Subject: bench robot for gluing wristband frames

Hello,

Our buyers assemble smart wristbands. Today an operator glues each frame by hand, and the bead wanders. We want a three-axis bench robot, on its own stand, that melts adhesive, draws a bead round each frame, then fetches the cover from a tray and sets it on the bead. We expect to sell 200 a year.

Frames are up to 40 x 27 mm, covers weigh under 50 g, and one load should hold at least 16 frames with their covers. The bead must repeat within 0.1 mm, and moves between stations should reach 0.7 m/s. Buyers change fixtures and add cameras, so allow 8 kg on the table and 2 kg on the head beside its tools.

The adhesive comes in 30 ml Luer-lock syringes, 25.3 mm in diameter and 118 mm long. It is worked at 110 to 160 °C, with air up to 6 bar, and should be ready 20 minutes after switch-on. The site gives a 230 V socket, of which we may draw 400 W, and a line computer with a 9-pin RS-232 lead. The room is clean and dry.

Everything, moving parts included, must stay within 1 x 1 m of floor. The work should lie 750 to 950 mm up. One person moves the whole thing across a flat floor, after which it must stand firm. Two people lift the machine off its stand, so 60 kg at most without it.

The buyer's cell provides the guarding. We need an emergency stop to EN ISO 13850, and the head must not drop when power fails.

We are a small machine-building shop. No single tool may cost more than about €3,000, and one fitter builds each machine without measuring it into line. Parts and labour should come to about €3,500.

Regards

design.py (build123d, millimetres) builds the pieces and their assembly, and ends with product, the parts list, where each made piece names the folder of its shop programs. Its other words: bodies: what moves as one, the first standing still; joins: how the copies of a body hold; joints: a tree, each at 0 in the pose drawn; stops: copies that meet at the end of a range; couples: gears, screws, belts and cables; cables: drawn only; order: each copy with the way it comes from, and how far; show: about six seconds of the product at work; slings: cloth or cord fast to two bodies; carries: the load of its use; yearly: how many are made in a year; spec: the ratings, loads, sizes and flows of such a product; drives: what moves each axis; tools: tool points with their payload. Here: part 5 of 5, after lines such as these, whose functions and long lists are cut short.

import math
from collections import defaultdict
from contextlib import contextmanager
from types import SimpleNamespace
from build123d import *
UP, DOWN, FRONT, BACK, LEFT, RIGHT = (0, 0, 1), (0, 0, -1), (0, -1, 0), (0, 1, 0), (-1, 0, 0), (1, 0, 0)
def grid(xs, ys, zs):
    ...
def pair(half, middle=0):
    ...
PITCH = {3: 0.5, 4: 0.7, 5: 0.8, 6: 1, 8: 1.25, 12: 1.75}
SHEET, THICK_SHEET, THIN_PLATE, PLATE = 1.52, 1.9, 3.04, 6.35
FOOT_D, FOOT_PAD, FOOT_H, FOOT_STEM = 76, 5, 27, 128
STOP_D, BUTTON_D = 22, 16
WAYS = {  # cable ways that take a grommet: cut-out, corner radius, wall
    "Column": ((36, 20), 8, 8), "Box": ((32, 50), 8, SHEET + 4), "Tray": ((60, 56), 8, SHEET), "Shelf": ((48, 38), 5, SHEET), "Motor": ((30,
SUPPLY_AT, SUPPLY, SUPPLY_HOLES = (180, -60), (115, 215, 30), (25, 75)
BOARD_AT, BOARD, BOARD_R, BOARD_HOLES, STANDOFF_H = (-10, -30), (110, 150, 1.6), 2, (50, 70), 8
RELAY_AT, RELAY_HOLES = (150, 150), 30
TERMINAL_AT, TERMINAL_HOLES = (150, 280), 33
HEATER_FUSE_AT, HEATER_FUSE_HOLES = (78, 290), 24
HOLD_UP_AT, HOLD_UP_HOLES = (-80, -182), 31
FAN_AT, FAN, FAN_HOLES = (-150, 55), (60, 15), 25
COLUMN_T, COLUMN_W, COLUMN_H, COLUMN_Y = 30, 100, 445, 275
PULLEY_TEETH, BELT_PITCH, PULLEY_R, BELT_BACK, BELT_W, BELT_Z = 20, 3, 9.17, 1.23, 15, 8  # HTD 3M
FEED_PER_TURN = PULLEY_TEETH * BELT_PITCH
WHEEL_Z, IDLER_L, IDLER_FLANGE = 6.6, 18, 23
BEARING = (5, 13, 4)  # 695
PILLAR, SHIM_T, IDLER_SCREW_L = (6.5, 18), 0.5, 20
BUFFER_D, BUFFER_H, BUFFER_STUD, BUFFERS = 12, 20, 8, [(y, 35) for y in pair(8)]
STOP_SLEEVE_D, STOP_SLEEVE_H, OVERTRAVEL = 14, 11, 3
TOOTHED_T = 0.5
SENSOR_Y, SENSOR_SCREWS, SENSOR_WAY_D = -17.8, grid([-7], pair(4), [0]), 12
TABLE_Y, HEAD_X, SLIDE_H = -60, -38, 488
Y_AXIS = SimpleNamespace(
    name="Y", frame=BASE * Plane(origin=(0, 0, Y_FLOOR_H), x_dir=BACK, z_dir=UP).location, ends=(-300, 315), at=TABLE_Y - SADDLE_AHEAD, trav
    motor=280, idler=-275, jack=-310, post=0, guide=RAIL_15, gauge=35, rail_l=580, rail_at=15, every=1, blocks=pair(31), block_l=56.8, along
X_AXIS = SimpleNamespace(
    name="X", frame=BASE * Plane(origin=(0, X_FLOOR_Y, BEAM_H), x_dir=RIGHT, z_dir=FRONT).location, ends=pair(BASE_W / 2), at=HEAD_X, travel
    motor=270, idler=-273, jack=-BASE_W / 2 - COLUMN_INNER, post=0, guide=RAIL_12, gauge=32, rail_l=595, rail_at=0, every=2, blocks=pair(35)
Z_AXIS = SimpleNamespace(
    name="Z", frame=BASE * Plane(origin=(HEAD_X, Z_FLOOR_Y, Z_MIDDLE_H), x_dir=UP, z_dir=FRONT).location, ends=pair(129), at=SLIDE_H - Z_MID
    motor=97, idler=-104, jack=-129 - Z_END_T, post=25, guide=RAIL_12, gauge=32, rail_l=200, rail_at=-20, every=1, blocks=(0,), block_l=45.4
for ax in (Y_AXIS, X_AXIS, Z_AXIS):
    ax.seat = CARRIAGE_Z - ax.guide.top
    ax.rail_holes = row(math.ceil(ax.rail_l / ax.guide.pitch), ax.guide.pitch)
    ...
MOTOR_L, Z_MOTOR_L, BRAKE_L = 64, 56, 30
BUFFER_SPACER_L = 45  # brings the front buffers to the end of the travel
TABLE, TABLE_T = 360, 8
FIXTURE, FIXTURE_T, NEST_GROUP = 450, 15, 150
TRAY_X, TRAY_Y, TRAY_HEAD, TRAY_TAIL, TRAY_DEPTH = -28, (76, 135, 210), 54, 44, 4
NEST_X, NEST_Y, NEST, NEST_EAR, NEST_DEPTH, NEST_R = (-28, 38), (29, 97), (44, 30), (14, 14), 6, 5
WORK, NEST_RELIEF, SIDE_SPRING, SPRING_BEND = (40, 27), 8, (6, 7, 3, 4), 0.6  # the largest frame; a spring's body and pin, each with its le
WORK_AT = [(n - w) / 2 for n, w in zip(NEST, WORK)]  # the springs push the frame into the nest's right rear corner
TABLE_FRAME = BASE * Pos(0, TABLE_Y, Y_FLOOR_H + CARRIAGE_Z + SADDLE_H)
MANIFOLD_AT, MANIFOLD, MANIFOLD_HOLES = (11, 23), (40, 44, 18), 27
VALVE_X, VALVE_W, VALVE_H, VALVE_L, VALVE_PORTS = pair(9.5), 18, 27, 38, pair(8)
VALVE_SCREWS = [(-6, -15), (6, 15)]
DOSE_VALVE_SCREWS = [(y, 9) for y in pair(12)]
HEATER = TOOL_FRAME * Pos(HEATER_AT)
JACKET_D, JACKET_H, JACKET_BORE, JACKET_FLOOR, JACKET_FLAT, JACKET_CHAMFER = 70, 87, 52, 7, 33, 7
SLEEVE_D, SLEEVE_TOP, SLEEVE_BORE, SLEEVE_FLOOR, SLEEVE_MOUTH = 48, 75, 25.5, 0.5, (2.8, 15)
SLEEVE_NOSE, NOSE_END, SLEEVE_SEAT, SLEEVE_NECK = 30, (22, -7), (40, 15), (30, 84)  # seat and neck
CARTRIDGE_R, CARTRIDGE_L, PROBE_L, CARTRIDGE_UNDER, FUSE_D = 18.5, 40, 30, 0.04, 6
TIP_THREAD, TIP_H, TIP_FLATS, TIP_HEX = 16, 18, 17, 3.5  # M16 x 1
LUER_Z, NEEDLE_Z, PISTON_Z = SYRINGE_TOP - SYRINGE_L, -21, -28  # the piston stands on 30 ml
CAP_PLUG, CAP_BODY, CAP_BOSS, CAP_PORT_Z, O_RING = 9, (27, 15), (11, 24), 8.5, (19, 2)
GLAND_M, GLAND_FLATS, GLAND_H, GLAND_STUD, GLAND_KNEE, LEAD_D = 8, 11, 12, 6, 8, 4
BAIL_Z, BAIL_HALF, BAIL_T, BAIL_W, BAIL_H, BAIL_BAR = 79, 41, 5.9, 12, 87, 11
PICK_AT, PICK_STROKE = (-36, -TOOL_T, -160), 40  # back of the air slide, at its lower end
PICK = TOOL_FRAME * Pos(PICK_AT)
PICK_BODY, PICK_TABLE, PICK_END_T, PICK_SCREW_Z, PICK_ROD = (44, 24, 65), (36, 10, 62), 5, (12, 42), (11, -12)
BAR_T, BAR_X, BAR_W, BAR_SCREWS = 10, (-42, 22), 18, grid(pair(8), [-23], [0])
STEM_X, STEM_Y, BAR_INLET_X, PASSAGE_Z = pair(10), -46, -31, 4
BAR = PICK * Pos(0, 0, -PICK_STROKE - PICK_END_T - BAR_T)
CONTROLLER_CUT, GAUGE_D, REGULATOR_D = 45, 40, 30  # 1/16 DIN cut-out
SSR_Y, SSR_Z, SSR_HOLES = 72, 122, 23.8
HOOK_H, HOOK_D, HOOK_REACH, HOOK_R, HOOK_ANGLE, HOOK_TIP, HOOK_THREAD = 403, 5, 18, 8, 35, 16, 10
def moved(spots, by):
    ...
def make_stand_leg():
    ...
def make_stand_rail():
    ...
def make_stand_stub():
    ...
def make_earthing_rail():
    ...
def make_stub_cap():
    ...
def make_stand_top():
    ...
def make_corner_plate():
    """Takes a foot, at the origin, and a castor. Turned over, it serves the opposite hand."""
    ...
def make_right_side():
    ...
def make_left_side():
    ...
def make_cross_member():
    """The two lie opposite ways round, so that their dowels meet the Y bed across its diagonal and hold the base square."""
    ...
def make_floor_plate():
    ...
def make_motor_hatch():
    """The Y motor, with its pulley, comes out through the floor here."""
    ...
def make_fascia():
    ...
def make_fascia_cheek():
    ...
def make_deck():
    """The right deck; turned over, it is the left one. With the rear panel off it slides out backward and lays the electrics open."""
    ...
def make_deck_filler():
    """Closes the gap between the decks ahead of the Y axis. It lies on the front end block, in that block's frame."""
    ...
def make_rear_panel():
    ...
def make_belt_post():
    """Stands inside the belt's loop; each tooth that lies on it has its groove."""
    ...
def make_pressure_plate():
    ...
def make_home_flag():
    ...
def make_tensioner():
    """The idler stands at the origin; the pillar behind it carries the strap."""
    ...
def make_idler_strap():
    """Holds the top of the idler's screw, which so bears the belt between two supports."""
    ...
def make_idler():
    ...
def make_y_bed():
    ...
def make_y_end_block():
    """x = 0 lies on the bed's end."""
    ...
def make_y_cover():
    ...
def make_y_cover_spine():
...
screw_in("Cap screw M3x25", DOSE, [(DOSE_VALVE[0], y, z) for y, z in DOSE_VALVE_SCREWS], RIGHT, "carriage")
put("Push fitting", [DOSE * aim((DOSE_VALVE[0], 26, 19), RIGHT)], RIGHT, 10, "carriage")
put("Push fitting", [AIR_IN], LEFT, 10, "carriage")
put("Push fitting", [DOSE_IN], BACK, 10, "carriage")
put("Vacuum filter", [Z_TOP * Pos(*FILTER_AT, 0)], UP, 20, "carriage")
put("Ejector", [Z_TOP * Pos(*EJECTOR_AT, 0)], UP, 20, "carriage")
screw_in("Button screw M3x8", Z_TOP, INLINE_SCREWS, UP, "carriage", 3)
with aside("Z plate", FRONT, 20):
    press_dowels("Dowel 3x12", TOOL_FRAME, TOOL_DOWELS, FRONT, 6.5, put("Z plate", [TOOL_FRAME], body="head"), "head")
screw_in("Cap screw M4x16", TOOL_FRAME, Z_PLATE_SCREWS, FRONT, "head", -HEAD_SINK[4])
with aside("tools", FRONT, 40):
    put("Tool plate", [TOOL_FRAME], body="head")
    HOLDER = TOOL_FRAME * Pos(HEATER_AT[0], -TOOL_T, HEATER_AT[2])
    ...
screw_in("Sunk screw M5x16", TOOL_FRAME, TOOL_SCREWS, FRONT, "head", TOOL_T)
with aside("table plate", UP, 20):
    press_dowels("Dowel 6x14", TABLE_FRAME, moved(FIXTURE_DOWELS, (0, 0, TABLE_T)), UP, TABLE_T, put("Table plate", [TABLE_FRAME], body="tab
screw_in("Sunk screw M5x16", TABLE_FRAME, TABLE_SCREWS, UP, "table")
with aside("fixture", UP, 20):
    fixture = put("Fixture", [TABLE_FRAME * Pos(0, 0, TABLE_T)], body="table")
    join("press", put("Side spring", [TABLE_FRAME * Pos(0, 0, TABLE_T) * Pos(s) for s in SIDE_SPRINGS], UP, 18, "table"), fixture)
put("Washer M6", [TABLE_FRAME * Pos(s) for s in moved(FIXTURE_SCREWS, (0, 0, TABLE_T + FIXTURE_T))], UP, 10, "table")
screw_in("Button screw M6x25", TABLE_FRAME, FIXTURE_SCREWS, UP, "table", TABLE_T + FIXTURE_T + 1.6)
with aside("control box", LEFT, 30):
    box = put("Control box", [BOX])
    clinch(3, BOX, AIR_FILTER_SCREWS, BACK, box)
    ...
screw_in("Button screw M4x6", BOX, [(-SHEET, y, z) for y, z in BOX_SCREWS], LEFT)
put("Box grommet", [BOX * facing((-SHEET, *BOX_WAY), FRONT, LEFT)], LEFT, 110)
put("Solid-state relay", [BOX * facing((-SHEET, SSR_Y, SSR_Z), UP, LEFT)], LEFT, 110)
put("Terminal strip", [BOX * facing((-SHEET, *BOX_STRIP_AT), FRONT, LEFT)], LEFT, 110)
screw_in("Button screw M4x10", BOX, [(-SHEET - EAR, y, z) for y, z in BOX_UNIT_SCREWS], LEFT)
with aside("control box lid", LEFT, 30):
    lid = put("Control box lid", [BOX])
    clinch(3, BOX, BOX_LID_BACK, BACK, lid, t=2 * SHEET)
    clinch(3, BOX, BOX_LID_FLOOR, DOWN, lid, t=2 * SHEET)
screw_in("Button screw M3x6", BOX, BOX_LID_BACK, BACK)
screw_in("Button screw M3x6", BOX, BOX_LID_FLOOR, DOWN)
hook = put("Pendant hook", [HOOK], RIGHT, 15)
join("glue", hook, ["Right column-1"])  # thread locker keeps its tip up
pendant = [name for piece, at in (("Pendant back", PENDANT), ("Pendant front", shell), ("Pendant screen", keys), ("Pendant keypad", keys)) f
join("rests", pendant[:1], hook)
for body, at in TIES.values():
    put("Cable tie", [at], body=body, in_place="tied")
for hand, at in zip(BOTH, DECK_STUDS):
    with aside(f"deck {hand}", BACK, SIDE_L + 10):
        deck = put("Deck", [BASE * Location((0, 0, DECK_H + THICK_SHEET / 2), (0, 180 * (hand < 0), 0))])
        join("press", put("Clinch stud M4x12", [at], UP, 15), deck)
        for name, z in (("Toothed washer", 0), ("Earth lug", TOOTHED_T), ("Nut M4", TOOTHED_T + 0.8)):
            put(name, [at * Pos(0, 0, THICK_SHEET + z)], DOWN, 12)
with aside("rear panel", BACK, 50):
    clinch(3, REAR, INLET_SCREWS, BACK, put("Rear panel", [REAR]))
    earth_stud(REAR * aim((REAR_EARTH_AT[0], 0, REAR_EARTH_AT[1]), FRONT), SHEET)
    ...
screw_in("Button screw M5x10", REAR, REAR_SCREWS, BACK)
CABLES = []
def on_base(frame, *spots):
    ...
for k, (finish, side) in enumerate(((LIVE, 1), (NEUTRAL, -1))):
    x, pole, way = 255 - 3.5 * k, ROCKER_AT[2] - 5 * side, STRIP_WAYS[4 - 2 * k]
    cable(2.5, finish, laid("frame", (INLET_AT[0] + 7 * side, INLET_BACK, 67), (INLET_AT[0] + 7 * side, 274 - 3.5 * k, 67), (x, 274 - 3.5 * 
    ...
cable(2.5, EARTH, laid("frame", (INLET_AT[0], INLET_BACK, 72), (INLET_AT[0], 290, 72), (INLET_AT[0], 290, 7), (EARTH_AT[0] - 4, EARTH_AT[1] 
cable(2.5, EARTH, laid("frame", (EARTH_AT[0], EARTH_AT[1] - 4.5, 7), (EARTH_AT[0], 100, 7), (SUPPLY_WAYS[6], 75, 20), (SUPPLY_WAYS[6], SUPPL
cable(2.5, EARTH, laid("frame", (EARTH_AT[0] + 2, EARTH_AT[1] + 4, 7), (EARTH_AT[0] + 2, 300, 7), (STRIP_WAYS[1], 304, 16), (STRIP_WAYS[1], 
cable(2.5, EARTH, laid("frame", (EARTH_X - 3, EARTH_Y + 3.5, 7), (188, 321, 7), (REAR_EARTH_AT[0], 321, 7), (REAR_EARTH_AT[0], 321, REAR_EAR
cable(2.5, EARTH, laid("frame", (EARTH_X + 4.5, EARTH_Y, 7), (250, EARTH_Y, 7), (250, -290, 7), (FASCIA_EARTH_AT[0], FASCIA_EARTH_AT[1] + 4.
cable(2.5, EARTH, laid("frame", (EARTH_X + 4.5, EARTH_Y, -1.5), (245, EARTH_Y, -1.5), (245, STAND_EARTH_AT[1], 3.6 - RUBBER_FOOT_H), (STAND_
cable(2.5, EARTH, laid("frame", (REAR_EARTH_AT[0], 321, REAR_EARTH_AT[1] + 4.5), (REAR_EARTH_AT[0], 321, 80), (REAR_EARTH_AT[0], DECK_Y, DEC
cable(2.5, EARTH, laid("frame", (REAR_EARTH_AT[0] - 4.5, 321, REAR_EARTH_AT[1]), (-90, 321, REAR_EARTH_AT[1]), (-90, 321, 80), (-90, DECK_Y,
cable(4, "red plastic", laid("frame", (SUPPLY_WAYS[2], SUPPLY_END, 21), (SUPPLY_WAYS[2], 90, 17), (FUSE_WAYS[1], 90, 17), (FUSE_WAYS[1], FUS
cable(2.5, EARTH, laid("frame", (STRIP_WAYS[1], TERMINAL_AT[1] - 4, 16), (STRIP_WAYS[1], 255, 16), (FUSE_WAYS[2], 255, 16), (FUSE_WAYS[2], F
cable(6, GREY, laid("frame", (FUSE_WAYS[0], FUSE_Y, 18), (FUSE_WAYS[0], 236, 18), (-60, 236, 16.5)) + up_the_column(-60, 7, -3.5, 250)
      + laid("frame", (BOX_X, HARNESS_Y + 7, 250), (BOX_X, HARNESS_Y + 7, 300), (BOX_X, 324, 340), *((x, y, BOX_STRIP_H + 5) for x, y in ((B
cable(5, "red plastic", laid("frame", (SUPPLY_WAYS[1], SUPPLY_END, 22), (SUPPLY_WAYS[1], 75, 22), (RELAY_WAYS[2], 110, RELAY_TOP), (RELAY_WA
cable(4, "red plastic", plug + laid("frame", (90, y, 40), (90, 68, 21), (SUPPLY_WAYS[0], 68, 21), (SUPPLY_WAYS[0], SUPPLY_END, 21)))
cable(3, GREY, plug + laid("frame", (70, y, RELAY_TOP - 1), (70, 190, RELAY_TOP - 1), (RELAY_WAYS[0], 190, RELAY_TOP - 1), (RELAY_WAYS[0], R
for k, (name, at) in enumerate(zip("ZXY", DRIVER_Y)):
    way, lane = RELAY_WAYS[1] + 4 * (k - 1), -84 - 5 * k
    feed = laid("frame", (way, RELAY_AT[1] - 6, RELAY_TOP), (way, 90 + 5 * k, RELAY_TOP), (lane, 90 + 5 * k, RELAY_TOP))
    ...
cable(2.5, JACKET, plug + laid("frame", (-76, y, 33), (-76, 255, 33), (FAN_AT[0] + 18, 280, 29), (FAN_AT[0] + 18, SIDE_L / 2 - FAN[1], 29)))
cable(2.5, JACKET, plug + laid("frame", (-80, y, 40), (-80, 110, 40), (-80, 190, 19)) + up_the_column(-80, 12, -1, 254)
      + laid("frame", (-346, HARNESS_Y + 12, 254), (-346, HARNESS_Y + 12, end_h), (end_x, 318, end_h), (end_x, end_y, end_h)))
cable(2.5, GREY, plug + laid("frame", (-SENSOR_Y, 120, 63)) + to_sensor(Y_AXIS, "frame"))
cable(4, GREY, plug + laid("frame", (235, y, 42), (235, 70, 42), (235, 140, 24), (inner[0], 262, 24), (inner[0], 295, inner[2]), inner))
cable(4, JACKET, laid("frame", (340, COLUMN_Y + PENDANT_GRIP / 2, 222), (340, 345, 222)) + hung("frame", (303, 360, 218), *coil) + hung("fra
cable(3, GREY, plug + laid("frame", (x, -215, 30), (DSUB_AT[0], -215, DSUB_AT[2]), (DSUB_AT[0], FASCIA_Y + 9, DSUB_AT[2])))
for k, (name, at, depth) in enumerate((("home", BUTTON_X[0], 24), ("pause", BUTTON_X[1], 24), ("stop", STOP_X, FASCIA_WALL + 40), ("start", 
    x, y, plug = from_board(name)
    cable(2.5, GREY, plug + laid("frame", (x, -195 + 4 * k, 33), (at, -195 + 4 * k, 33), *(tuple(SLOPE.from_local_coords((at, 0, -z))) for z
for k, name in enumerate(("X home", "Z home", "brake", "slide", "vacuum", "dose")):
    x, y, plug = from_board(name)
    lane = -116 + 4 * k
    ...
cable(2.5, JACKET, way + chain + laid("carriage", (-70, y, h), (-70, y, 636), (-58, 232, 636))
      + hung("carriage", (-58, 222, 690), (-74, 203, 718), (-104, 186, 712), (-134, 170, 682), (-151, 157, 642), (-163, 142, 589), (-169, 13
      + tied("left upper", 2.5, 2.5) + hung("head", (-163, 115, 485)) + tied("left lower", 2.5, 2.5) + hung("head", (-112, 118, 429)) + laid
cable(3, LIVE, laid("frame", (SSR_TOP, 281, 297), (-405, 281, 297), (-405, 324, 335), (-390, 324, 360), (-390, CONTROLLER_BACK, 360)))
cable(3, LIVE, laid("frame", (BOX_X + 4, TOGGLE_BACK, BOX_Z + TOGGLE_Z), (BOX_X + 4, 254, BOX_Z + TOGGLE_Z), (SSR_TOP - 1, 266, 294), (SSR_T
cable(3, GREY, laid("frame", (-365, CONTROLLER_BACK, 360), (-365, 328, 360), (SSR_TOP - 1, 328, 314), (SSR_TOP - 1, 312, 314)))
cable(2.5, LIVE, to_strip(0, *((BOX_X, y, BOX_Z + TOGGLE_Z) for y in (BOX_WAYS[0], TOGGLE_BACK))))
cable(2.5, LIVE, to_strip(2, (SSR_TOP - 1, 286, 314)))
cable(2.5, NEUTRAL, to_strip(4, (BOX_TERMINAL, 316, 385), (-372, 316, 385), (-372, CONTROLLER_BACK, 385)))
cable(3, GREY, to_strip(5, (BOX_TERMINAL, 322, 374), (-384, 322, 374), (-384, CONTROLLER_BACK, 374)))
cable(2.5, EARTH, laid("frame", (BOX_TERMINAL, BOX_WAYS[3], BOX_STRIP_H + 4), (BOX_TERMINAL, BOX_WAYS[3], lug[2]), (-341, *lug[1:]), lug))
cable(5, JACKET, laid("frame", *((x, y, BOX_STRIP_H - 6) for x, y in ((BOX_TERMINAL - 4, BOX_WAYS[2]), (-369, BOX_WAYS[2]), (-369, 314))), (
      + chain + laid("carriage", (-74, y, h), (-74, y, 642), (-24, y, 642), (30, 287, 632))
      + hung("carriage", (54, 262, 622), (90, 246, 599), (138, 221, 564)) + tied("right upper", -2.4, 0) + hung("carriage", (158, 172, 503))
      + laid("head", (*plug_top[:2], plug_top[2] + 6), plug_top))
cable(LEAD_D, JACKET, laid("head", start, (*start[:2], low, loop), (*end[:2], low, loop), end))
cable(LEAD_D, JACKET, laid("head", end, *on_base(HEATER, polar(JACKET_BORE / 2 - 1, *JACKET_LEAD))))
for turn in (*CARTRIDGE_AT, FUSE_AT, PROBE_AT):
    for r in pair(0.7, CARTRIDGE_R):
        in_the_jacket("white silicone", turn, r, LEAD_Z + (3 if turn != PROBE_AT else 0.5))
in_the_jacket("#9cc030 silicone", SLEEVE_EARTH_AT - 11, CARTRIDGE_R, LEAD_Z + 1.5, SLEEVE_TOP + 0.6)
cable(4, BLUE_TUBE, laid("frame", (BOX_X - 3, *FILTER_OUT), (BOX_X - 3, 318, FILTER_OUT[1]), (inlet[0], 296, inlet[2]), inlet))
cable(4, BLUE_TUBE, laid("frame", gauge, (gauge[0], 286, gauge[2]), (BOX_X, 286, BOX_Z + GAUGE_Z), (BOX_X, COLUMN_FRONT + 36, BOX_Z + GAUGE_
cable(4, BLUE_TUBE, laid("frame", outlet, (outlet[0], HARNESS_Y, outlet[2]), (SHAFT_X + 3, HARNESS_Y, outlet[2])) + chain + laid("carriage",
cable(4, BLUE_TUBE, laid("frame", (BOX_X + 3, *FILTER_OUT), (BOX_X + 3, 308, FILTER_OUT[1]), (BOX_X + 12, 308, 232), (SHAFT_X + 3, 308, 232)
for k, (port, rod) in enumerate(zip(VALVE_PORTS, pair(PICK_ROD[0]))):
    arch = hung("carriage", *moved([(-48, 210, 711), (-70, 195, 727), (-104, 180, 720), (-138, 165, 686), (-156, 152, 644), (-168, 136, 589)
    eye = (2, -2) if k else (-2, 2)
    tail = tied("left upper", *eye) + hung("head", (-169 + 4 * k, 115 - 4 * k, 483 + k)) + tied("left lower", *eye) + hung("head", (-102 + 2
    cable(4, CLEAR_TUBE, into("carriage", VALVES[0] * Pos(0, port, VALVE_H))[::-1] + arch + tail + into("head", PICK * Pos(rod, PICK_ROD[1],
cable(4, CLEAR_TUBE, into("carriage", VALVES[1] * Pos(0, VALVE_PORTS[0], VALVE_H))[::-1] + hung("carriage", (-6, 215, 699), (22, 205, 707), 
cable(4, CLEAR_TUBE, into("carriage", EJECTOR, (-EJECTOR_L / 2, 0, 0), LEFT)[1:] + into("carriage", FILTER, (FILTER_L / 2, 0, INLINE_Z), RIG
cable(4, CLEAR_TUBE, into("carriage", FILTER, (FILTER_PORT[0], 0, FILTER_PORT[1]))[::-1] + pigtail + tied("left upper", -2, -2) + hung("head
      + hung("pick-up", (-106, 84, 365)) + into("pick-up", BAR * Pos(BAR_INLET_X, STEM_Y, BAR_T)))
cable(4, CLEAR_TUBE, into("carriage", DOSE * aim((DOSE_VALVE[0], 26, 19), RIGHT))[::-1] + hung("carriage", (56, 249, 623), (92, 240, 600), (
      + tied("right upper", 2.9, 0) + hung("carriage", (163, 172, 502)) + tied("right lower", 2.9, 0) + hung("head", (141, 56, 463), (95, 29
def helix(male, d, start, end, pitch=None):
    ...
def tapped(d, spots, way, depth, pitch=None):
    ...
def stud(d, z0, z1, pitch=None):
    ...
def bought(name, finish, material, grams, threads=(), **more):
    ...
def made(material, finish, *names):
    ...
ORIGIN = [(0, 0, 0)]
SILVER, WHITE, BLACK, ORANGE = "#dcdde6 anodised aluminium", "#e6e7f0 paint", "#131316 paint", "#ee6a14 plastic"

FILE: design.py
PIECES = {
    **made("mild steel S235", BLACK, "Stand leg", "Stand rail", "Earthing rail", "Stand stub", "Corner plate"),
    **made("steel DC01", BLACK, "Stand top", "Stub cap"),
    **made("aluminium 6063-T6", WHITE, "Left side", "Right side", "Fascia", "Left column", "Right column", "X beam", "Y bed", "Z bed"),
    **made("aluminium 6061-T6", SILVER, "Cross member", "Y end block", "Saddle", "Table plate", "X carriage", "Z slide", "Z bottom plate", "Z top plate", "Z plate", "Tool plate", "Belt post", "Tensioner", "Idler", "Suction bar"),
    **made("aluminium 6061-T6", "aluminium", "Heated sleeve", "Y cover spine"),
    **made("aluminium 6061-T6", "#ee6a14 anodised aluminium", "Bail", "Air cap"),
    **made("aluminium 5052-H32", WHITE, "Deck", "Deck filler", "X cover", "Y cover", "Z cover"),
    **made("aluminium 5052-H32", "aluminium", "Floor plate", "Motor hatch"),
    **made("PTFE", "white plastic", "Lower insulator", "Upper insulator"),
    **made("steel DC01", WHITE, "Rear panel", "Chain tray", "Chain bracket", "Motor box", "Motor lid", "Control box", "Control box lid"),
    **made("steel DC01", "#b9b9c0 paint", "Fascia cheek"),
    **made("steel DC01", "zinc steel", "Pressure plate", "Idler strap", "Home flag"),
    **made("phenolic laminate", ORANGE, "Fixture", "Heater jacket", "Jacket lid", "Heater holder", "Junction box", "Junction lid"),
    **made("brass C360", "brass", "Tip block"),
    **made("stainless steel 304", "stainless steel", "Pendant hook"),
    **made("FR4", "green plastic", "Motion board"),
}
PIECES["Tip block"]["threads"] = stud(TIP_THREAD, NOSE_END[1] + TIP_RELIEF, 0, 1)
PIECES["Heated sleeve"]["threads"] = tapped(TIP_THREAD, [(0, 0, NOSE_END[1])], UP, SLEEVE_FLOOR - NOSE_END[1], 1)
PIECES["Pendant hook"]["threads"] = [helix(True, HOOK_D, (-HOOK_THREAD, 0, 0), (0, 0, 0))]
PIECES["Right column"]["threads"] = tapped(HOOK_D, [(COLUMN_T, 0, HOOK_H)], LEFT, HOOK_THREAD + 2)

STANDARDS = {"Cap screw": "ISO4762", "Button screw": "ISO7380", "Sunk screw": "ISO10642", "Set screw": "ISO4026", "Dowel": "ISO2338", "Nut": "ISO4032", "Thin nut": "ISO4035", "Washer": "ISO7089", "Clinch nut": "CLINCH", "Clinch stud": "STUD"}
for name in AT:
    kind, _, size = name.rpartition(" ")
    if kind in STANDARDS:
        PIECES[name] = {"bought": f"{STANDARDS[kind]} {size}"}
for ax, guide, rail_grams, block_grams in ((Y_AXIS, "EGH15CA", 725, 150), (X_AXIS, "MGN12C", 388, 34), (Z_AXIS, "MGN12H", 130, 54)):
    g, unit = ax.guide, f"linear guide {guide}, rail {ax.rail_l} long"
    PIECES[f"{ax.name} rail"] = bought(unit, "steel", "steel", rail_grams)
    PIECES[f"{ax.name} guide block"] = bought(unit, "steel", "steel", block_grams, tapped(g.m, grid(pair(ax.along), pair(g.across), [g.top]), DOWN, g.tapped))
    length = 2 * (ax.motor - ax.idler) + FEED_PER_TURN
    PIECES[f"{ax.name} belt"] = bought(f"endless toothed belt HTD 3M-{BELT_W}, {length} long", "black rubber", "rubber", round(length * 0.04))

MOTOR_UNIT, BRAKE_UNIT = "stepper motor NEMA 23, 1.6 Nm, 3 A, 24 V", "stepper motor NEMA 23, 1.2 Nm, 3 A, with 24 V power-off brake 2 Nm"
FOOT_UNIT, CASTOR_UNIT, VALVE_UNIT = "levelling foot M12, pad 76", "swivel castor, wheel 60", "solenoid valve 5/2, M5, to 0.7 MPa, 24 V 2.5 W"
SLIDE_UNIT, PENDANT_UNIT, ROCKER_UNIT = "guided air cylinder (slide table), two bores 12, stroke 40, to 0.7 MPa", "teach pendant with 2.8 inch screen, 5 V 1 W", "rocker switch KCD4, two poles, 250 V 16 A"
SYRINGE_UNIT, GAUGE_UNIT, REGULATOR_UNIT = "hot-melt syringe 30 ml with Luer lock and piston", "panel pressure gauge 40, 1 MPa", "pressure regulator, 0.05 to 0.7 MPa, rear ports"
AIR_SERVICE_UNIT = "air service unit to 0.7 MPa: 5 micron filter, regulator with gauge, set to 0.6 MPa, and 3/2 solenoid dump valve, shut and venting without current, 24 V 2.5 W"
PIECES |= {
    "Weld nut": bought("weld nut DIN 929 M12", "steel", "steel", 14, tapped(12, ORIGIN, UP, 10)),
    "Rivet nut": bought("rivet nut M6", "zinc steel", "steel", 5, tapped(6, [(0, 0, 1.5)], DOWN, 15.5)),
    "Levelling foot": bought(FOOT_UNIT, "zinc steel", "steel", 330, stud(12, FOOT_H + 20, FOOT_STEM)),
    "Foot pad": bought(FOOT_UNIT, "#d9772e plastic", "rubber", 25),
    "Castor fork": bought(CASTOR_UNIT, "black paint", "steel", 260),
    "Castor wheel": bought(CASTOR_UNIT, "#d8d8cf plastic", "PA6", 70),
    "Rubber foot": bought("rubber foot 38 x 25 with steel washer", "black rubber", "rubber", 26),
    "T-nut": bought("T-slot nut with spring ball, slot 8, M8", "zinc steel", "steel", 13, tapped(8, [(0, 0, 1.8)], DOWN, 7.3)),
    "Slot strip": bought("cover strip for slot 8", "#aab4cc plastic", "PVC", 10),
    "Power supply": bought("power supply LRS-350-24, 230 V to 24 V 14.6 A", "aluminium", "aluminium", 760, tapped(4, grid(*map(pair, SUPPLY_HOLES), [0]), UP, 3.5)),
    "Stepper driver": bought("microstep driver DM542, 24 V 4.2 A", "black plastic", "aluminium", 280),
    "Stop relay": bought("power relay G7L, coil 24 V 1.9 W, contacts 25 A", "black plastic", "PBT", 90),
    "Terminal strip": bought("barrier terminal strip, 6 ways, 250 V 15 A", "black plastic", "PA6", 45),
    "Heater fuse": bought("terminal block, 3 ways, with blade fuse 5 A, 24 V", "black plastic", "PA6", 25),
    "Hold-up module": bought("buffer module, 10 mF with diodes and a 10 ohm charging resistor, 24 V 5 A", "black plastic", "PBT", 60),
    "Standoff": bought("hexagon standoff M3 x 8, male and female", "brass", "brass", 1.5, stud(3, 0, -3) + tapped(3, [(0, 0, STANDOFF_H)], DOWN, 6)),
    "Earth stud": {"bought": "ISO4762 M4x16"},
    "Earth lug": bought("ring terminal M4 with lock-washer teeth", "tin", "brass", 0.4),
    "Toothed washer": bought("serrated lock washer DIN 6798 A, M4", "zinc steel", "steel", 0.14),
    "Sleeve lug": bought("ring terminal M3, nickel-plated steel, for 340 C", "nickel", "steel", 0.13),
    "Fan": bought("fan 60 x 15, 24 V 2 W", "black plastic", "PBT", 45, tapped(4, grid(pair(FAN_HOLES), pair(FAN_HOLES), [0]), UP, FAN[1])),
    "Mains inlet": bought("mains inlet IEC C14 with slow fuse 5 A, 250 V", "black plastic", "PA6", 18),
    "Button": bought("metal push button 16, 24 V", "stainless steel", "stainless steel", 14, stud(BUTTON_D, 0, -16, 1)),
    "Button nut": bought("panel nut M16 x 1", "nickel", "brass", 2, tapped(BUTTON_D, ORIGIN, UP, 3, 1)),
    "Stop guard": bought("guard ring for a 22 mm emergency stop", "#f7c21a plastic", "PA6", 14),
    "Stop button": bought("emergency stop head 22, latching, turn to release", "#d81e32 plastic", "PA6", 22, stud(STOP_D, 0, -18, 1)),
    "Stop contacts": bought("contact block for emergency stop switch, 2 NC, 24 V 3 A", "black plastic", "PA6", 28, tapped(STOP_D, ORIGIN, DOWN, 16, 1)),
    "Rocker frame": bought(ROCKER_UNIT, "black plastic", "PA6", 11),
    "Rocker": bought(ROCKER_UNIT, "#e0141e plastic", "PC", 3),
    "Serial socket": bought("D-sub socket DE-9", "#4a86c0 plastic", "PBT", 7),
    "Jack post": bought("D-sub jack post, 4-40 UNC socket, M3 stud", "nickel", "brass", 0.8, stud(3, 0, -5)),
    "Motor": bought(MOTOR_UNIT, "black paint", "steel", 665),
    "Motor shaft": bought(MOTOR_UNIT, "steel", "steel", 235),
    "Brake motor": bought(BRAKE_UNIT, "black paint", "steel", 900),
    "Brake motor shaft": bought(BRAKE_UNIT, "steel", "steel", 190),
    "Pulley": bought("timing pulley HTD 3M, 20 teeth, bore 8", "aluminium", "aluminium", 14, tapped(4, [(PULLEY_HUB / 2, 0, PULLEY_SCREW_Z)], LEFT, 5)),
    "Bearing outer ring": {"bought": "BEARING 695"},
    "Bearing inner ring": {"bought": "BEARING 695"},
    "Idler screw": bought("shoulder screw 5 x 20, M4", "steel", "steel", 4.8, stud(4, 0, -6)),
    "Bail screw": bought("shoulder screw 5 x 6, M4", "blackened steel", "steel", 2.8, stud(4, 0, -8)),
    "Stop sleeve": bought("buffer sleeve 5.3 x 14 x 11, polyurethane on a steel core", "black rubber", "polyurethane", 3),
    "End buffer": bought("polyurethane buffer 12 x 20, 80 N/mm, with M4 stud", "black rubber", "polyurethane", 5, stud(4, 0, -BUFFER_STUD)),
    "Side spring": bought("lateral spring plunger to press in, body 6 x 7, pin 3 x 4, 10 N", "steel", "steel", 1.5),
    "Buffer spacer": bought("hexagon standoff M4 x 45, male and female", "zinc steel", "steel", 15, stud(4, 0, -BUFFER_STUD) + tapped(4, [(0, 0, BUFFER_SPACER_L)], DOWN, 10)),
    "Cable tie": bought("cable tie 4.8", "white plastic", "PA6", 0.5),
    "Home sensor": bought("slotted optical sensor, 24 V 15 mA", "black plastic", "PBT", 3),
    "Cable chain": bought("cable chain 18 x 40, radius 75, with end brackets", "#1b1d24 plastic", "PA6", 260),
    "Manifold": bought("valve manifold, two stations", "aluminium", "aluminium", 75,
                       tapped(3, [(v + x, y, MANIFOLD[2]) for v in VALVE_X for x, y in VALVE_SCREWS], DOWN, 6) + tapped(3, [(MANIFOLD[0] / 2, y, z) for y, z in DOSE_VALVE_SCREWS], LEFT, 9) + tapped(5, [MANIFOLD_INLET], RIGHT, 6)),
    "Valve": bought(VALVE_UNIT, "aluminium", "aluminium", 50, tapped(5, grid([0], VALVE_PORTS, [VALVE_H]), DOWN, 6)),
    "Valve cap": bought(VALVE_UNIT, "black plastic", "PA6", 5),
    "Valve coil": bought(VALVE_UNIT, "black plastic", "PA6", 65),
    "Dose valve": bought("solenoid valve 3/2, fast, M5, to 0.7 MPa, 24 V 5.4 W", "#22242c paint", "aluminium", 85, tapped(5, [(DOSE_VALVE[0], 26, 19)], LEFT, 6) + tapped(5, [DOSE_INLET], FRONT, 6)),
    "Push fitting": bought("push-in fitting M5, tube 4", "#3f6fd8 plastic", "brass", 4, stud(5, 0, -3.5)),
    "Throttle": bought("speed controller M5, tube 4, meter-out, with lock nut", "nickel", "brass", 7, stud(5, 0, -3.5)),
    "Reed switch": bought("reed switch for a cylinder's groove, with clamp screw, 24 V", "black plastic", "PBT", 2),
    "Stem plug": bought("stem plug for tube 4", "#d8d8dc plastic", "POM", 0.9),
    "Elbow": bought("push-in elbow M5, tube 4", "black plastic", "PBT", 5, stud(5, 0, -3.5)),
    "Vacuum filter": bought("in-line vacuum filter, tube 4, with holder", "#8fc4e8 plastic", "PC", 12),
    "Ejector": bought("in-line vacuum ejector, nozzle 0.7, with holder", "nickel", "brass", 16),
    "Cartridge heater": bought("cartridge heater 6 x 40, 24 V 40 W", "stainless steel", "stainless steel", 7),
    "Temperature probe": bought("temperature sensor PT100, 4 x 30", "stainless steel", "stainless steel", 3),
    "Thermal fuse": bought("thermal fuse 192 C, 10 A, with its return lead in a glass sleeve 6 x 30", "nickel", "brass", 2),
    "Spring washer": bought("bowed spring washer 26.5 x 32.5 x 0.35, 3 high when free", "stainless steel", "stainless spring steel 301", 0.8, flexible=True),
    "Lead gland": bought("cable gland M8, for 3 to 5", "black plastic", "PA6", 1.5, stud(GLAND_M, 0, -GLAND_STUD)),
    "Elbow gland": bought("angled cable gland M8, for 3 to 5, to 150 C", "black plastic", "PPS", 3, stud(GLAND_M, 0, -GLAND_STUD)),
    "Syringe": bought(SYRINGE_UNIT, "#e9e4d6 plastic", "PPS", 45),
    "Piston": bought(SYRINGE_UNIT, "white plastic", "PPS", 3),
    "Needle": bought("dispensing needle, all metal, Luer lock", "stainless steel", "stainless steel", 2),
    "O-ring": {"bought": f"ORING {O_RING[0]}x{O_RING[1]}", "material": "rubber FKM"},

    "Thumb screw": bought("knurled thumb screw M5 x 36", "black plastic", "steel", 11, stud(5, 0, THUMB_SCREW_L)),
    "Heater plug": bought("round connector GX12, 5 poles, 24 V 5 A", "nickel", "zinc", 16, stud(12, 0, -7, 1)),
    "Pendant plug": bought("round connector GX12, 4 poles", "nickel", "zinc", 16, stud(12, 0, -7, 1)),
    "Plug nut": bought("panel nut M12 x 1", "nickel", "brass", 1.5, tapped(12, ORIGIN, UP, 2.5, 1)),
    "Slide body": bought(SLIDE_UNIT, "aluminium", "aluminium", 210, tapped(4, grid([0], [0], PICK_SCREW_Z), FRONT, 8) + tapped(5, grid(pair(PICK_ROD[0]), [PICK_ROD[1]], [PICK_BODY[2]]), DOWN, 5)),
    "Slide table": bought(SLIDE_UNIT, "stainless steel", "stainless steel", 130, tapped(4, moved(BAR_SCREWS, (0, 0, -PICK_STROKE - PICK_END_T)), UP, PICK_END_T)),
    "Suction stem": bought("sprung suction stem M8, stroke 10, side port", "nickel", "brass", 28, stud(8, 0, STEM_UP - 10)),
    "Suction pad": bought("suction pad 16", "#efe6e6 plastic", "silicone", 1),
    "Temperature controller": bought("PID temperature controller (thermostat) 48 x 48, 24 V 5 W", "#1a2230 plastic", "PC", 130),
    **{f"{name} grommet": bought(f"oblong cable grommet {cut[0]} x {cut[1]}", "black rubber", "rubber", 2) for name, (cut, _, _) in WAYS.items()},
    "Sensor grommet": bought(f"cable grommet for a hole of {SENSOR_WAY_D}", "black rubber", "rubber", 0.4),
    "Controller clip": bought("panel clip for a 48 x 48 instrument", "white plastic", "POM", 6),
    "Gauge": bought(GAUGE_UNIT, "#55565e paint", "steel", 60, stud(GAUGE_D, 0, -12, 1)),
    "Gauge dial": bought(GAUGE_UNIT, "white paint", "aluminium", 2),
    "Gauge nut": bought("ring nut M40 x 1", "nickel", "brass", 12, tapped(GAUGE_D, ORIGIN, UP, 5, 1)),
    "Heater switch": bought("toggle switch MTS-102, 28 V 5 A", "nickel", "brass", 5, stud(6, 0, 6, 0.75)),
    "Switch nut": bought("panel nut M6 x 0.75", "nickel", "brass", 0.4, tapped(6, ORIGIN, UP, 1.6, 0.75)),
    "Idler spacer": bought("spacer tube 5.2 x 7 x 10", "steel", "steel", 1.3),
    "Idler shim": bought("shim 5.2 x 7 x 0.5", "steel", "steel", 0.07),
    "Regulator": bought(REGULATOR_UNIT, "aluminium", "aluminium", 170, stud(REGULATOR_D, -SHEET, REGULATOR_NECK, 1.5)),
    "Regulator knob": bought(REGULATOR_UNIT, "black plastic", "POM", 12),
    "Regulator nut": bought("panel nut M30 x 1.5", "#e0204a plastic", "POM", 3, tapped(REGULATOR_D, ORIGIN, UP, 6, 1.5)),
    "Air filter": bought(AIR_SERVICE_UNIT, "aluminium", "aluminium", 220),
    "Dump valve": bought(AIR_SERVICE_UNIT, "aluminium", "aluminium", 130),
    "Solid-state relay": bought("solid-state relay for direct current, 3 to 32 V in, 24 V 10 A", "black plastic", "PBT", 85),
    "Pendant back": bought(PENDANT_UNIT, "#f0603c plastic", "ABS", 110),
    "Pendant front": bought(PENDANT_UNIT, "#2c2f38 plastic", "ABS", 230),
    "Pendant screen": bought(PENDANT_UNIT, "#747a7c plastic", "glass", 20),
    "Pendant keypad": bought(PENDANT_UNIT, "#a9b2c2 plastic", "silicone", 20),
}

# ================================================================ how it moves
AXES = ((Y_AXIS, "frame", "table"), (X_AXIS, "frame", "carriage"), (Z_AXIS, "carriage", "head"))
PULL = 2 * math.pi * 1000 / FEED_PER_TURN  # newtons on the belt for each newton metre
JOINTS, COUPLES, DRIVES = [], [], []
for ax, fixed, moving in AXES:
    n, normal = ax.name, world(ax.frame, UP)
    JOINTS += [
        {"name": n, "type": "slide", "on": fixed, "moves": moving, "at": point(ax.carriage), "axis": world(ax.frame, RIGHT), "range": [end - ax.at for end in ax.travel]},
        {"name": f"{n} rotor", "type": "hinge", "on": fixed, "moves": f"{n} rotor", "at": point(ax.frame, (ax.motor, 0, BELT_Z)), "axis": normal},
        {"name": f"{n} idler", "type": "hinge", "on": fixed, "moves": f"{n} idler", "at": point(ax.frame, (ax.idler, 0, BELT_Z)), "axis": normal},
    ]
    COUPLES += [
        {"follows": f"{n} rotor", "drive": n, "ratio": -360 / FEED_PER_TURN, "between": [ax.pulley, ax.clamp], "belt": ax.belt},
        {"follows": f"{n} idler", "drive": f"{n} rotor", "between": [ax.wheel, ax.pulley], "belt": ax.belt},
    ]
    # Rated is what is left of the holding torque at top speed on 24 V; peak is the holding torque.
    DRIVES.append({"joint": n, "by": [ax.stator, ax.shaft], "rated": round(ax.running * ax.torque * PULL), "peak": round(ax.torque * PULL), "speed": ax.speed, "brake": ax is Z_AXIS})
JOINTS.append({"name": "pick", "type": "slide", "on": "head", "moves": "pick-up", "at": point(PICK), "axis": list(UP), "range": [0, PICK_STROKE]})
JOINTS[6]["after"] = {"pick": PICK_STROKE}  # Z goes all the way down only with the pick-up raised, which the reed switch reports
BACK_OFF, BAIL_SWING = 5 * 360, (-21, 139.5)  # the syringe is changed by backing the thumb screw off and swinging the bail forward
JOINTS += [
    {"name": "bail", "type": "hinge", "on": "head", "moves": "bail", "at": point(HEATER, (0, 0, BAIL_Z)), "axis": list(RIGHT), "range": list(BAIL_SWING), "after": {"thumb screw": BACK_OFF}, "holds_by": ["Thumb screw-1", "Air cap-1"]},
    {"name": "thumb screw", "type": "screw", "on": "bail", "moves": "thumb screw", "at": point(HEATER, (0, 0, BAIL_Z + BAIL_H)), "axis": list(UP), "pitch": PITCH[5], "range": [0, 43 * 360], "comes_out": True},
]
DRIVES.append({"joint": "pick", "by": ["Slide body-1", "Slide table-1"], "rated": 102, "peak": 136, "speed": 200})  # two bores of 12 at 0.6 MPa, rod side and full side


# One cycle: draw a bead round a nest, fetch the mating part from a tray, set it on the bead and bring the table out.
WORK_PROUD, NEEDLE_GAP = 2, 0.5  # the work above the fixture, and the needle above the work
NEEDLE, PADS, WORK_TOP = on_base(HEATER, (0, 0, NEEDLE_Z))[0], on_base(BAR, (0, STEM_Y, -STEM_DOWN - PAD_H))[0], on_base(TABLE_FRAME, (0, 0, TABLE_T + FIXTURE_T + WORK_PROUD))[0][2]


def over(tool, x, y):
    """Brings a place on the fixture under a tool."""
    return {"X": x - tool[0], "Y": tool[1] - TABLE_Y - y}


def move(seconds, **joints):
    return {"move": joints, "seconds": seconds}


nest, tray = (NEST_X[1] + NEST_EAR[0] / 2 + WORK_AT[0], WORK_AT[1] - NEST_Y[0]), (TRAY_X - NEST_GROUP, 40 - TRAY_Y[2])
bead = [over(NEEDLE, nest[0] + i * (WORK[0] / 2 - 2), nest[1] + j * (WORK[1] / 2 - 2)) for i, j in ((-1, -1), (1, -1), (1, 1), (-1, 1), (-1, -1))]
dip = [move(0.3, Z=WORK_TOP - PADS[2], pick=0), move(0.3, Z=0)]
SHOW = [move(0.8, pick=PICK_STROKE, **bead[0]), move(0.4, Z=WORK_TOP + NEEDLE_GAP - NEEDLE[2]), *(move(0.3, **corner) for corner in bead[1:]), move(0.3, Z=0),
        move(0.7, **over(PADS, *tray)), *dip, move(0.7, **over(PADS, *nest)), *dip, move(0.7, X=0, Y=0)]

if __name__ == "__main__":
    assembly = Compound(children=[
        AT["Stand top"][0] * make_stand_top(),  # Stand top-1
        *[place * piece for piece in [make_stand_leg()] for place in AT["Stand leg"]],  # Stand leg
        *[place * piece for piece in [make_stand_rail()] for place in AT["Stand rail"]],  # Stand rail
        AT["Earthing rail"][0] * make_earthing_rail(),  # Earthing rail-1
        *[place * piece for piece in [make_stand_stub()] for place in AT["Stand stub"]],  # Stand stub
        *[place * piece for piece in [make_stub_cap()] for place in AT["Stub cap"]],  # Stub cap
        *[place * piece for piece in [make_corner_plate()] for place in AT["Corner plate"]],  # Corner plate
        *[place * piece for piece in [make_nut(12, 19, 10)] for place in AT["Weld nut"]],  # Weld nut
        *[place * piece for piece in [make_castor_fork()] for place in AT["Castor fork"]],  # Castor fork
        *[place * piece for piece in [make_castor_wheel()] for place in AT["Castor wheel"]],  # Castor wheel
        *[place * piece for piece in [make_levelling_foot()] for place in AT["Levelling foot"]],  # Levelling foot
        *[place * piece for piece in [make_foot_pad()] for place in AT["Foot pad"]],  # Foot pad
        *[place * piece for piece in [make_screw("ISO4762", 4, 16)] for place in AT["Earth stud"]],  # Earth stud
        *[place * piece for piece in [make_ring(4.3, 8, TOOTHED_T)] for place in AT["Toothed washer"]],  # Toothed washer
        *[place * piece for piece in [make_ring(4.3, 9, 0.8)] for place in AT["Earth lug"]],  # Earth lug
        AT["Rivet nut"][0] * make_rivet_nut(),  # Rivet nut-1
        AT["Left side"][0] * make_left_side(),  # Left side-1
        *[place * piece for piece in [make_cross_member()] for place in AT["Cross member"]],  # Cross member
        AT["Right side"][0] * make_right_side(),  # Right side-1
        AT["Y bed"][0] * make_y_bed(),  # Y bed-1
        *[place * piece for piece in [make_rail(Y_AXIS)] for place in AT["Y rail"]],  # Y rail
        *[place * piece for piece in [make_guide_block(Y_AXIS)] for place in AT["Y guide block"]],  # Y guide block
        *[place * piece for piece in [make_motor(MOTOR_L)] for place in AT["Motor"]],  # Motor
        *[place * piece for piece in [make_motor_shaft(MOTOR_L)] for place in AT["Motor shaft"]],  # Motor shaft
        *[place * piece for piece in [make_pulley()] for place in AT["Pulley"]],  # Pulley
        *[place * piece for piece in [make_tensioner()] for place in AT["Tensioner"]],  # Tensioner
        *[place * piece for piece in [make_idler()] for place in AT["Idler"]],  # Idler
        *[place * piece for piece in [make_ring(7.7, *BEARING[1:])] for place in AT["Bearing outer ring"]],  # Bearing outer ring
        *[place * piece for piece in [make_ring(BEARING[0], 7.6, BEARING[2])] for place in AT["Bearing inner ring"]],  # Bearing inner ring
        *[place * piece for piece in [make_ring(5.2, 7, IDLER_L - 2 * BEARING[2])] for place in AT["Idler spacer"]],  # Idler spacer
        *[place * piece for piece in [make_shoulder_screw(IDLER_SCREW_L, 6)] for place in AT["Idler screw"]],  # Idler screw
        *[place * piece for piece in [make_ring(5.2, 7, SHIM_T)] for place in AT["Idler shim"]],  # Idler shim
        *[place * piece for piece in [make_idler_strap()] for place in AT["Idler strap"]],  # Idler strap
        *[place * piece for piece in [make_sensor_grommet()] for place in AT["Sensor grommet"]],  # Sensor grommet
        *[place * piece for piece in [make_ring(5.3, STOP_SLEEVE_D, STOP_SLEEVE_H)] for place in AT["Stop sleeve"]],  # Stop sleeve
        *[place * piece for piece in [make_home_sensor()] for place in AT["Home sensor"]],  # Home sensor
        *[place * piece for piece in [make_belt_post()] for place in AT["Belt post"]],  # Belt post
        *[place * piece for piece in [make_pressure_plate()] for place in AT["Pressure plate"]],  # Pressure plate
        AT["Y belt"][0] * make_belt(Y_AXIS),  # Y belt-1
        AT["Saddle"][0] * make_saddle(),  # Saddle-1
        *[place * piece for piece in [make_home_flag()] for place in AT["Home flag"]],  # Home flag
        *[place * piece for piece in [make_y_end_block()] for place in AT["Y end block"]],  # Y end block
        *[place * piece for piece in [make_standoff(4, 7, BUFFER_SPACER_L, BUFFER_STUD, 4, 10)] for place in AT["Buffer spacer"]],  # Buffer spacer
        AT["Deck filler"][0] * make_deck_filler(),  # Deck filler-1
        AT["Y cover"][0] * make_y_cover(),  # Y cover-1
        AT["Y cover spine"][0] * make_y_cover_spine(),  # Y cover spine-1
        AT["Floor plate"][0] * make_floor_plate(),  # Floor plate-1
        AT["Power supply"][0] * make_power_supply(),  # Power supply-1
        *[place * piece for piece in [make_stepper_driver()] for place in AT["Stepper driver"]],  # Stepper driver
        AT["Stop relay"][0] * make_flanged_unit(RELAY, RELAY_HOLES, EAR, 4),  # Stop relay-1
        *[place * piece for piece in [make_flanged_unit(TERMINALS, TERMINAL_HOLES, EAR, 6)] for place in AT["Terminal strip"]],  # Terminal strip
        AT["Heater fuse"][0] * make_flanged_unit(HEATER_FUSE, HEATER_FUSE_HOLES, EAR, 3),  # Heater fuse-1
        AT["Hold-up module"][0] * make_flanged_unit(HOLD_UP, HOLD_UP_HOLES, EAR, 2),  # Hold-up module-1
        *[place * piece for piece in [make_standoff(3, 5.5, STANDOFF_H, 3, 3, 6)] for place in AT["Standoff"]],  # Standoff
        AT["Motion board"][0] * make_motion_board(),  # Motion board-1
        AT["Motor hatch"][0] * make_motor_hatch(),  # Motor hatch-1
        *[place * piece for piece in [make_rubber_foot()] for place in AT["Rubber foot"]],  # Rubber foot
        *[place * piece for piece in [make_deck()] for place in AT["Deck"]],  # Deck
        *[place * piece for piece in [make_slot_strip()] for place in AT["Slot strip"]],  # Slot strip
        *[place * piece for piece in [make_t_nut()] for place in AT["T-nut"]],  # T-nut
        AT["Fascia"][0] * make_fascia(),  # Fascia-1
        *[place * piece for piece in [make_button()] for place in AT["Button"]],  # Button
        *[place * piece for piece in [make_nut(BUTTON_D, 19, 3)] for place in AT["Button nut"]],  # Button nut
        AT["Stop guard"][0] * make_stop_guard(),  # Stop guard-1
        AT["Stop button"][0] * make_stop_button(),  # Stop button-1
        AT["Stop contacts"][0] * make_stop_contacts(),  # Stop contacts-1
        AT["Rocker frame"][0] * make_rocker_frame(),  # Rocker frame-1
        AT["Rocker"][0] * make_rocker(),  # Rocker-1
        AT["Serial socket"][0] * make_d_sub(),  # Serial socket-1
        *[place * piece for piece in [make_standoff(3, 4.75, 5, 5, 2.8, 4.5)] for place in AT["Jack post"]],  # Jack post
        *[place * piece for piece in [make_fascia_cheek()] for place in AT["Fascia cheek"]],  # Fascia cheek
        AT["X beam"][0] * make_x_beam(),  # X beam-1
        *[place * piece for piece in [make_rail(X_AXIS)] for place in AT["X rail"]],  # X rail
        *[place * piece for piece in [make_guide_block(X_AXIS)] for place in AT["X guide block"]],  # X guide block
        AT["X belt"][0] * make_belt(X_AXIS),  # X belt-1
        AT["X carriage"][0] * make_x_carriage(),  # X carriage-1
        AT["Left column"][0] * make_left_column(),  # Left column-1
        *[place * piece for piece in [make_end_buffer()] for place in AT["End buffer"]],  # End buffer
        AT["Right column"][0] * make_right_column(),  # Right column-1
        AT["X cover"][0] * make_x_cover(),  # X cover-1
        AT["Chain tray"][0] * make_chain_tray(),  # Chain tray-1
        AT["Tray grommet"][0] * make_grommet("Tray"),  # Tray grommet-1
        AT["Shelf grommet"][0] * make_grommet("Shelf"),  # Shelf grommet-1
        AT["Column grommet"][0] * make_grommet("Column"),  # Column grommet-1
        AT["Rear panel"][0] * make_rear_panel(),  # Rear panel-1
        AT["Fan"][0] * make_fan(),  # Fan-1
        AT["Mains inlet"][0] * make_mains_inlet(),  # Mains inlet-1
        AT["Pendant plug"][0] * make_round_plug(),  # Pendant plug-1
        *[place * piece for piece in [make_nut(12, 15, 2.5)] for place in AT["Plug nut"]],  # Plug nut
        AT["Z bed"][0] * make_z_bed(),  # Z bed-1
        *[place * piece for piece in [make_rail(Z_AXIS)] for place in AT["Z rail"]],  # Z rail
        *[place * piece for piece in [make_guide_block(Z_AXIS)] for place in AT["Z guide block"]],  # Z guide block
        AT["Brake motor"][0] * make_motor(Z_MOTOR_L, BRAKE_L),  # Brake motor-1
        AT["Brake motor shaft"][0] * make_motor_shaft(Z_MOTOR_L),  # Brake motor shaft-1
        AT["Z belt"][0] * make_belt(Z_AXIS),  # Z belt-1
        AT["Z slide"][0] * make_z_slide(),  # Z slide-1
        AT["Z bottom plate"][0] * make_z_bottom_plate(),  # Z bottom plate-1
        AT["Z top plate"][0] * make_z_top_plate(),  # Z top plate-1
        AT["Z cover"][0] * make_z_cover(),  # Z cover-1
        AT["Motor box"][0] * make_motor_box(),  # Motor box-1
        AT["Motor grommet"][0] * make_grommet("Motor"),  # Motor grommet-1
        AT["Motor lid"][0] * make_motor_lid(),  # Motor lid-1
        AT["Chain bracket"][0] * make_chain_bracket(),  # Chain bracket-1
        AT["Cable chain"][0] * make_cable_chain(),  # Cable chain-1
        AT["Manifold"][0] * make_manifold(),  # Manifold-1
        *[place * piece for piece in [make_valve()] for place in AT["Valve"]],  # Valve
        *[place * piece for piece in [make_valve_cap()] for place in AT["Valve cap"]],  # Valve cap
        *[place * piece for piece in [make_valve_coil()] for place in AT["Valve coil"]],  # Valve coil
        *[place * piece for piece in [make_push_fitting()] for place in AT["Push fitting"]],  # Push fitting
        AT["Stem plug"][0] * make_stem_plug(),  # Stem plug-1
        AT["Dose valve"][0] * make_dose_valve(),  # Dose valve-1
        AT["Vacuum filter"][0] * make_vacuum_filter(),  # Vacuum filter-1
        AT["Ejector"][0] * make_ejector(),  # Ejector-1
        AT["Z plate"][0] * make_z_plate(),  # Z plate-1
        AT["Tool plate"][0] * make_tool_plate(),  # Tool plate-1
        AT["Heater holder"][0] * make_heater_holder(),  # Heater holder-1
        AT["Heater jacket"][0] * make_heater_jacket(),  # Heater jacket-1
        AT["Lower insulator"][0] * make_lower_insulator(),  # Lower insulator-1
        AT["Heated sleeve"][0] * make_heated_sleeve(),  # Heated sleeve-1
        AT["Sleeve lug"][0] * make_ring(3.2, 6, 0.8),  # Sleeve lug-1
        *[place * piece for piece in [make_dowel(6 - CARTRIDGE_UNDER, CARTRIDGE_L)] for place in AT["Cartridge heater"]],  # Cartridge heater
        AT["Temperature probe"][0] * make_dowel(4 - CARTRIDGE_UNDER, PROBE_L),  # Temperature probe-1
        AT["Thermal fuse"][0] * make_dowel(FUSE_D, PROBE_L),  # Thermal fuse-1
        AT["Spring washer"][0] * make_spring_washer(),  # Spring washer-1
        AT["Elbow gland"][0] * make_elbow_gland(),  # Elbow gland-1
        AT["Lead gland"][0] * make_lead_gland(),  # Lead gland-1
        AT["Tip block"][0] * make_tip_block(),  # Tip block-1
        AT["Upper insulator"][0] * make_upper_insulator(),  # Upper insulator-1
        AT["Jacket lid"][0] * make_jacket_lid(),  # Jacket lid-1
        AT["Syringe"][0] * make_syringe(),  # Syringe-1
        AT["Piston"][0] * make_piston(),  # Piston-1
        AT["Needle"][0] * make_needle(),  # Needle-1
        AT["Air cap"][0] * make_air_cap(),  # Air cap-1
        AT["O-ring"][0] * make_o_ring(),  # O-ring-1
        AT["Elbow"][0] * make_elbow(),  # Elbow-1
        AT["Bail"][0] * make_bail(),  # Bail-1
        *[place * piece for piece in [make_shoulder_screw(BAIL_HALF - JACKET_D / 2 + 0.1, 8)] for place in AT["Bail screw"]],  # Bail screw
        AT["Thumb screw"][0] * make_thumb_screw(),  # Thumb screw-1
        AT["Junction box"][0] * make_junction_box(),  # Junction box-1
        AT["Heater plug"][0] * make_round_plug(),  # Heater plug-1
        AT["Junction lid"][0] * make_junction_lid(),  # Junction lid-1
        AT["Slide body"][0] * make_slide_body(),  # Slide body-1
        AT["Slide table"][0] * make_slide_table(),  # Slide table-1
        AT["Reed switch"][0] * make_reed_switch(),  # Reed switch-1
        *[place * piece for piece in [make_throttle()] for place in AT["Throttle"]],  # Throttle
        AT["Suction bar"][0] * make_suction_bar(),  # Suction bar-1
        *[place * piece for piece in [make_suction_stem()] for place in AT["Suction stem"]],  # Suction stem
        *[place * piece for piece in [make_suction_pad()] for place in AT["Suction pad"]],  # Suction pad
        AT["Table plate"][0] * make_table_plate(),  # Table plate-1
        AT["Fixture"][0] * make_fixture(),  # Fixture-1
        *[place * piece for piece in [make_side_spring()] for place in AT["Side spring"]],  # Side spring
        AT["Control box"][0] * make_control_box(),  # Control box-1
        AT["Temperature controller"][0] * make_controller(),  # Temperature controller-1
        AT["Controller clip"][0] * make_controller_clip(),  # Controller clip-1
        AT["Gauge"][0] * make_gauge(),  # Gauge-1
        AT["Gauge dial"][0] * make_gauge_dial(),  # Gauge dial-1
        AT["Gauge nut"][0] * make_ring(GAUGE_D, 46, 5),  # Gauge nut-1
        AT["Heater switch"][0] * make_toggle(),  # Heater switch-1
        AT["Switch nut"][0] * make_nut(6, 8, 1.6),  # Switch nut-1
        AT["Regulator"][0] * make_regulator(),  # Regulator-1
        AT["Regulator knob"][0] * make_regulator_knob(),  # Regulator knob-1
        AT["Regulator nut"][0] * make_ring(REGULATOR_D, 37, 6),  # Regulator nut-1
        AT["Air filter"][0] * make_air_filter(),  # Air filter-1
        AT["Dump valve"][0] * make_dump_valve(),  # Dump valve-1
        AT["Box grommet"][0] * make_grommet("Box"),  # Box grommet-1
        AT["Solid-state relay"][0] * make_flanged_unit(SSR, SSR_HOLES, EAR, 2),  # Solid-state relay-1
        AT["Control box lid"][0] * make_control_box_lid(),  # Control box lid-1
        AT["Pendant hook"][0] * make_pendant_hook(),  # Pendant hook-1
        AT["Pendant back"][0] * make_pendant_back(),  # Pendant back-1
        AT["Pendant front"][0] * make_pendant_front(),  # Pendant front-1
        AT["Pendant screen"][0] * make_pendant_screen(),  # Pendant screen-1
        AT["Pendant keypad"][0] * make_pendant_keypad(),  # Pendant keypad-1
        *[place * piece for piece in [make_cable_tie()] for place in AT["Cable tie"]],  # Cable tie
        *[place * piece for piece in [make_screw("ISO7380", 3, 6)] for place in AT["Button screw M3x6"]],  # Button screw M3x6
        *[place * piece for piece in [make_screw("ISO7380", 3, 8)] for place in AT["Button screw M3x8"]],  # Button screw M3x8
        *[place * piece for piece in [make_screw("ISO7380", 3, 10)] for place in AT["Button screw M3x10"]],  # Button screw M3x10
        *[place * piece for piece in [make_screw("ISO7380", 3, 12)] for place in AT["Button screw M3x12"]],  # Button screw M3x12
        *[place * piece for piece in [make_screw("ISO7380", 4, 6)] for place in AT["Button screw M4x6"]],  # Button screw M4x6

        *[place * piece for piece in [make_screw("ISO7380", 4, 8)] for place in AT["Button screw M4x8"]],  # Button screw M4x8
        *[place * piece for piece in [make_screw("ISO7380", 4, 10)] for place in AT["Button screw M4x10"]],  # Button screw M4x10
        *[place * piece for piece in [make_screw("ISO7380", 5, 10)] for place in AT["Button screw M5x10"]],  # Button screw M5x10
        AT["Button screw M6x12"][0] * make_screw("ISO7380", 6, 12),  # Button screw M6x12-1
        *[place * piece for piece in [make_screw("ISO7380", 6, 25)] for place in AT["Button screw M6x25"]],  # Button screw M6x25
        *[place * piece for piece in [make_screw("ISO4762", 3, 10)] for place in AT["Cap screw M3x10"]],  # Cap screw M3x10
        *[place * piece for piece in [make_screw("ISO4762", 3, 25)] for place in AT["Cap screw M3x25"]],  # Cap screw M3x25
        *[place * piece for piece in [make_screw("ISO4762", 3, 30)] for place in AT["Cap screw M3x30"]],  # Cap screw M3x30
        *[place * piece for piece in [make_screw("ISO4762", 3, 40)] for place in AT["Cap screw M3x40"]],  # Cap screw M3x40
        *[place * piece for piece in [make_screw("ISO4762", 4, 10)] for place in AT["Cap screw M4x10"]],  # Cap screw M4x10
        *[place * piece for piece in [make_screw("ISO4762", 4, 12)] for place in AT["Cap screw M4x12"]],  # Cap screw M4x12
        *[place * piece for piece in [make_screw("ISO4762", 4, 14)] for place in AT["Cap screw M4x14"]],  # Cap screw M4x14
        *[place * piece for piece in [make_screw("ISO4762", 4, 16)] for place in AT["Cap screw M4x16"]],  # Cap screw M4x16
        *[place * piece for piece in [make_screw("ISO4762", 4, 20)] for place in AT["Cap screw M4x20"]],  # Cap screw M4x20
        *[place * piece for piece in [make_screw("ISO4762", 4, 30)] for place in AT["Cap screw M4x30"]],  # Cap screw M4x30
        *[place * piece for piece in [make_screw("ISO4762", 5, 16)] for place in AT["Cap screw M5x16"]],  # Cap screw M5x16
        *[place * piece for piece in [make_screw("ISO4762", 5, 20)] for place in AT["Cap screw M5x20"]],  # Cap screw M5x20
        *[place * piece for piece in [make_screw("ISO4762", 5, 25)] for place in AT["Cap screw M5x25"]],  # Cap screw M5x25
        *[place * piece for piece in [make_screw("ISO4762", 5, 30)] for place in AT["Cap screw M5x30"]],  # Cap screw M5x30
        *[place * piece for piece in [make_screw("ISO4762", 6, 8)] for place in AT["Cap screw M6x8"]],  # Cap screw M6x8
        *[place * piece for piece in [make_screw("ISO4762", 6, 20)] for place in AT["Cap screw M6x20"]],  # Cap screw M6x20
        *[place * piece for piece in [make_screw("ISO4762", 8, 16)] for place in AT["Cap screw M8x16"]],  # Cap screw M8x16
        *[place * piece for piece in [make_clinch_nut(3)] for place in AT["Clinch nut M3"]],  # Clinch nut M3
        *[place * piece for piece in [make_clinch_nut(4)] for place in AT["Clinch nut M4"]],  # Clinch nut M4
        *[place * piece for piece in [make_clinch_stud(12)] for place in AT["Clinch stud M4x12"]],  # Clinch stud M4x12
        *[place * piece for piece in [make_dowel(3, 12)] for place in AT["Dowel 3x12"]],  # Dowel 3x12
        *[place * piece for piece in [make_dowel(4, 16)] for place in AT["Dowel 4x16"]],  # Dowel 4x16
        *[place * piece for piece in [make_dowel(6, 14)] for place in AT["Dowel 6x14"]],  # Dowel 6x14
        *[place * piece for piece in [make_nut(4, 7, 3.2)] for place in AT["Nut M4"]],  # Nut M4
        *[place * piece for piece in [make_screw("ISO4026", 3, 4)] for place in AT["Set screw M3x4"]],  # Set screw M3x4
        *[place * piece for piece in [make_screw("ISO4026", 4, 5)] for place in AT["Set screw M4x5"]],  # Set screw M4x5
        AT["Set screw M4x12"][0] * make_screw("ISO4026", 4, 12),  # Set screw M4x12-1
        *[place * piece for piece in [make_screw("ISO10642", 4, 16)] for place in AT["Sunk screw M4x16"]],  # Sunk screw M4x16
        *[place * piece for piece in [make_screw("ISO10642", 5, 16)] for place in AT["Sunk screw M5x16"]],  # Sunk screw M5x16
        *[place * piece for piece in [make_nut(8, 13, 4)] for place in AT["Thin nut M8"]],  # Thin nut M8
        *[place * piece for piece in [make_nut(12, 18, 6)] for place in AT["Thin nut M12"]],  # Thin nut M12
        *[place * piece for piece in [make_ring(6.4, 12, 1.6)] for place in AT["Washer M6"]],  # Washer M6
    ])

product = {
    "name": "Desktop hot-melt dispensing and joining robot",
    "yearly": 200,
    "pieces": PIECES,
    "bodies": dict(BODIES),
    "joins": JOINS,
    "joints": JOINTS,
    "stops": [{"joint": "bail", "at": at, "between": ["Thumb screw-1", met]} for at, met in zip(BAIL_SWING, ("Tool plate-1", "Heater jacket-1"))]
    + [{"joint": "thumb screw", "at": 0, "between": ["Thumb screw-1", "Air cap-1"]}],
    "couples": COUPLES,
    "drives": DRIVES,
    "slings": [["Cable chain-1", "frame", "carriage"]],
    "cables": CABLES,
    "tools": [{"on": "Needle-1", "at": point(HEATER, (0, 0, NEEDLE_Z)), "payload_kg": 2}, {"on": "Fixture-1", "at": point(TABLE_FRAME, (0, 0, TABLE_T + FIXTURE_T)), "payload_kg": 8}],
    "carries": [{"on": ["Fixture-1"], "newtons": 80}],
    "order": ORDER,
    "show": SHOW,
    "spec": {
        "grams": 86000,  # added up: 52 kg for the machine and 34 for its stand
        "volts": 230,
        "watts": 400,
        "hot": {"Cartridge heater-1": 160, "Cartridge heater-2": 160},
        "mates": [["X beam-1", "NEMA 23"], ["Y bed-1", "NEMA 23"], ["Z bed-1", "NEMA 23"]],
        "loads": [{"in": "Syringe-1", "bar": 6}],
        "flows": [
            {"of": "air", "bar": 6, "in": point(ELBOW, (ELBOW_ARM - 2, 0, ELBOW_Z)), "out": point(SYRINGE, (0, 0, -CAP_PLUG - 4)), "bore": 2},
            {"of": "vacuum", "in": point(BAR, (STEM_X[0], STEM_Y, -STEM_DOWN - 3)), "out": point(BAR, (BAR_INLET_X, STEM_Y, BAR_T + FITTING_H - 2)), "bore": 2},
        ],
    },
}
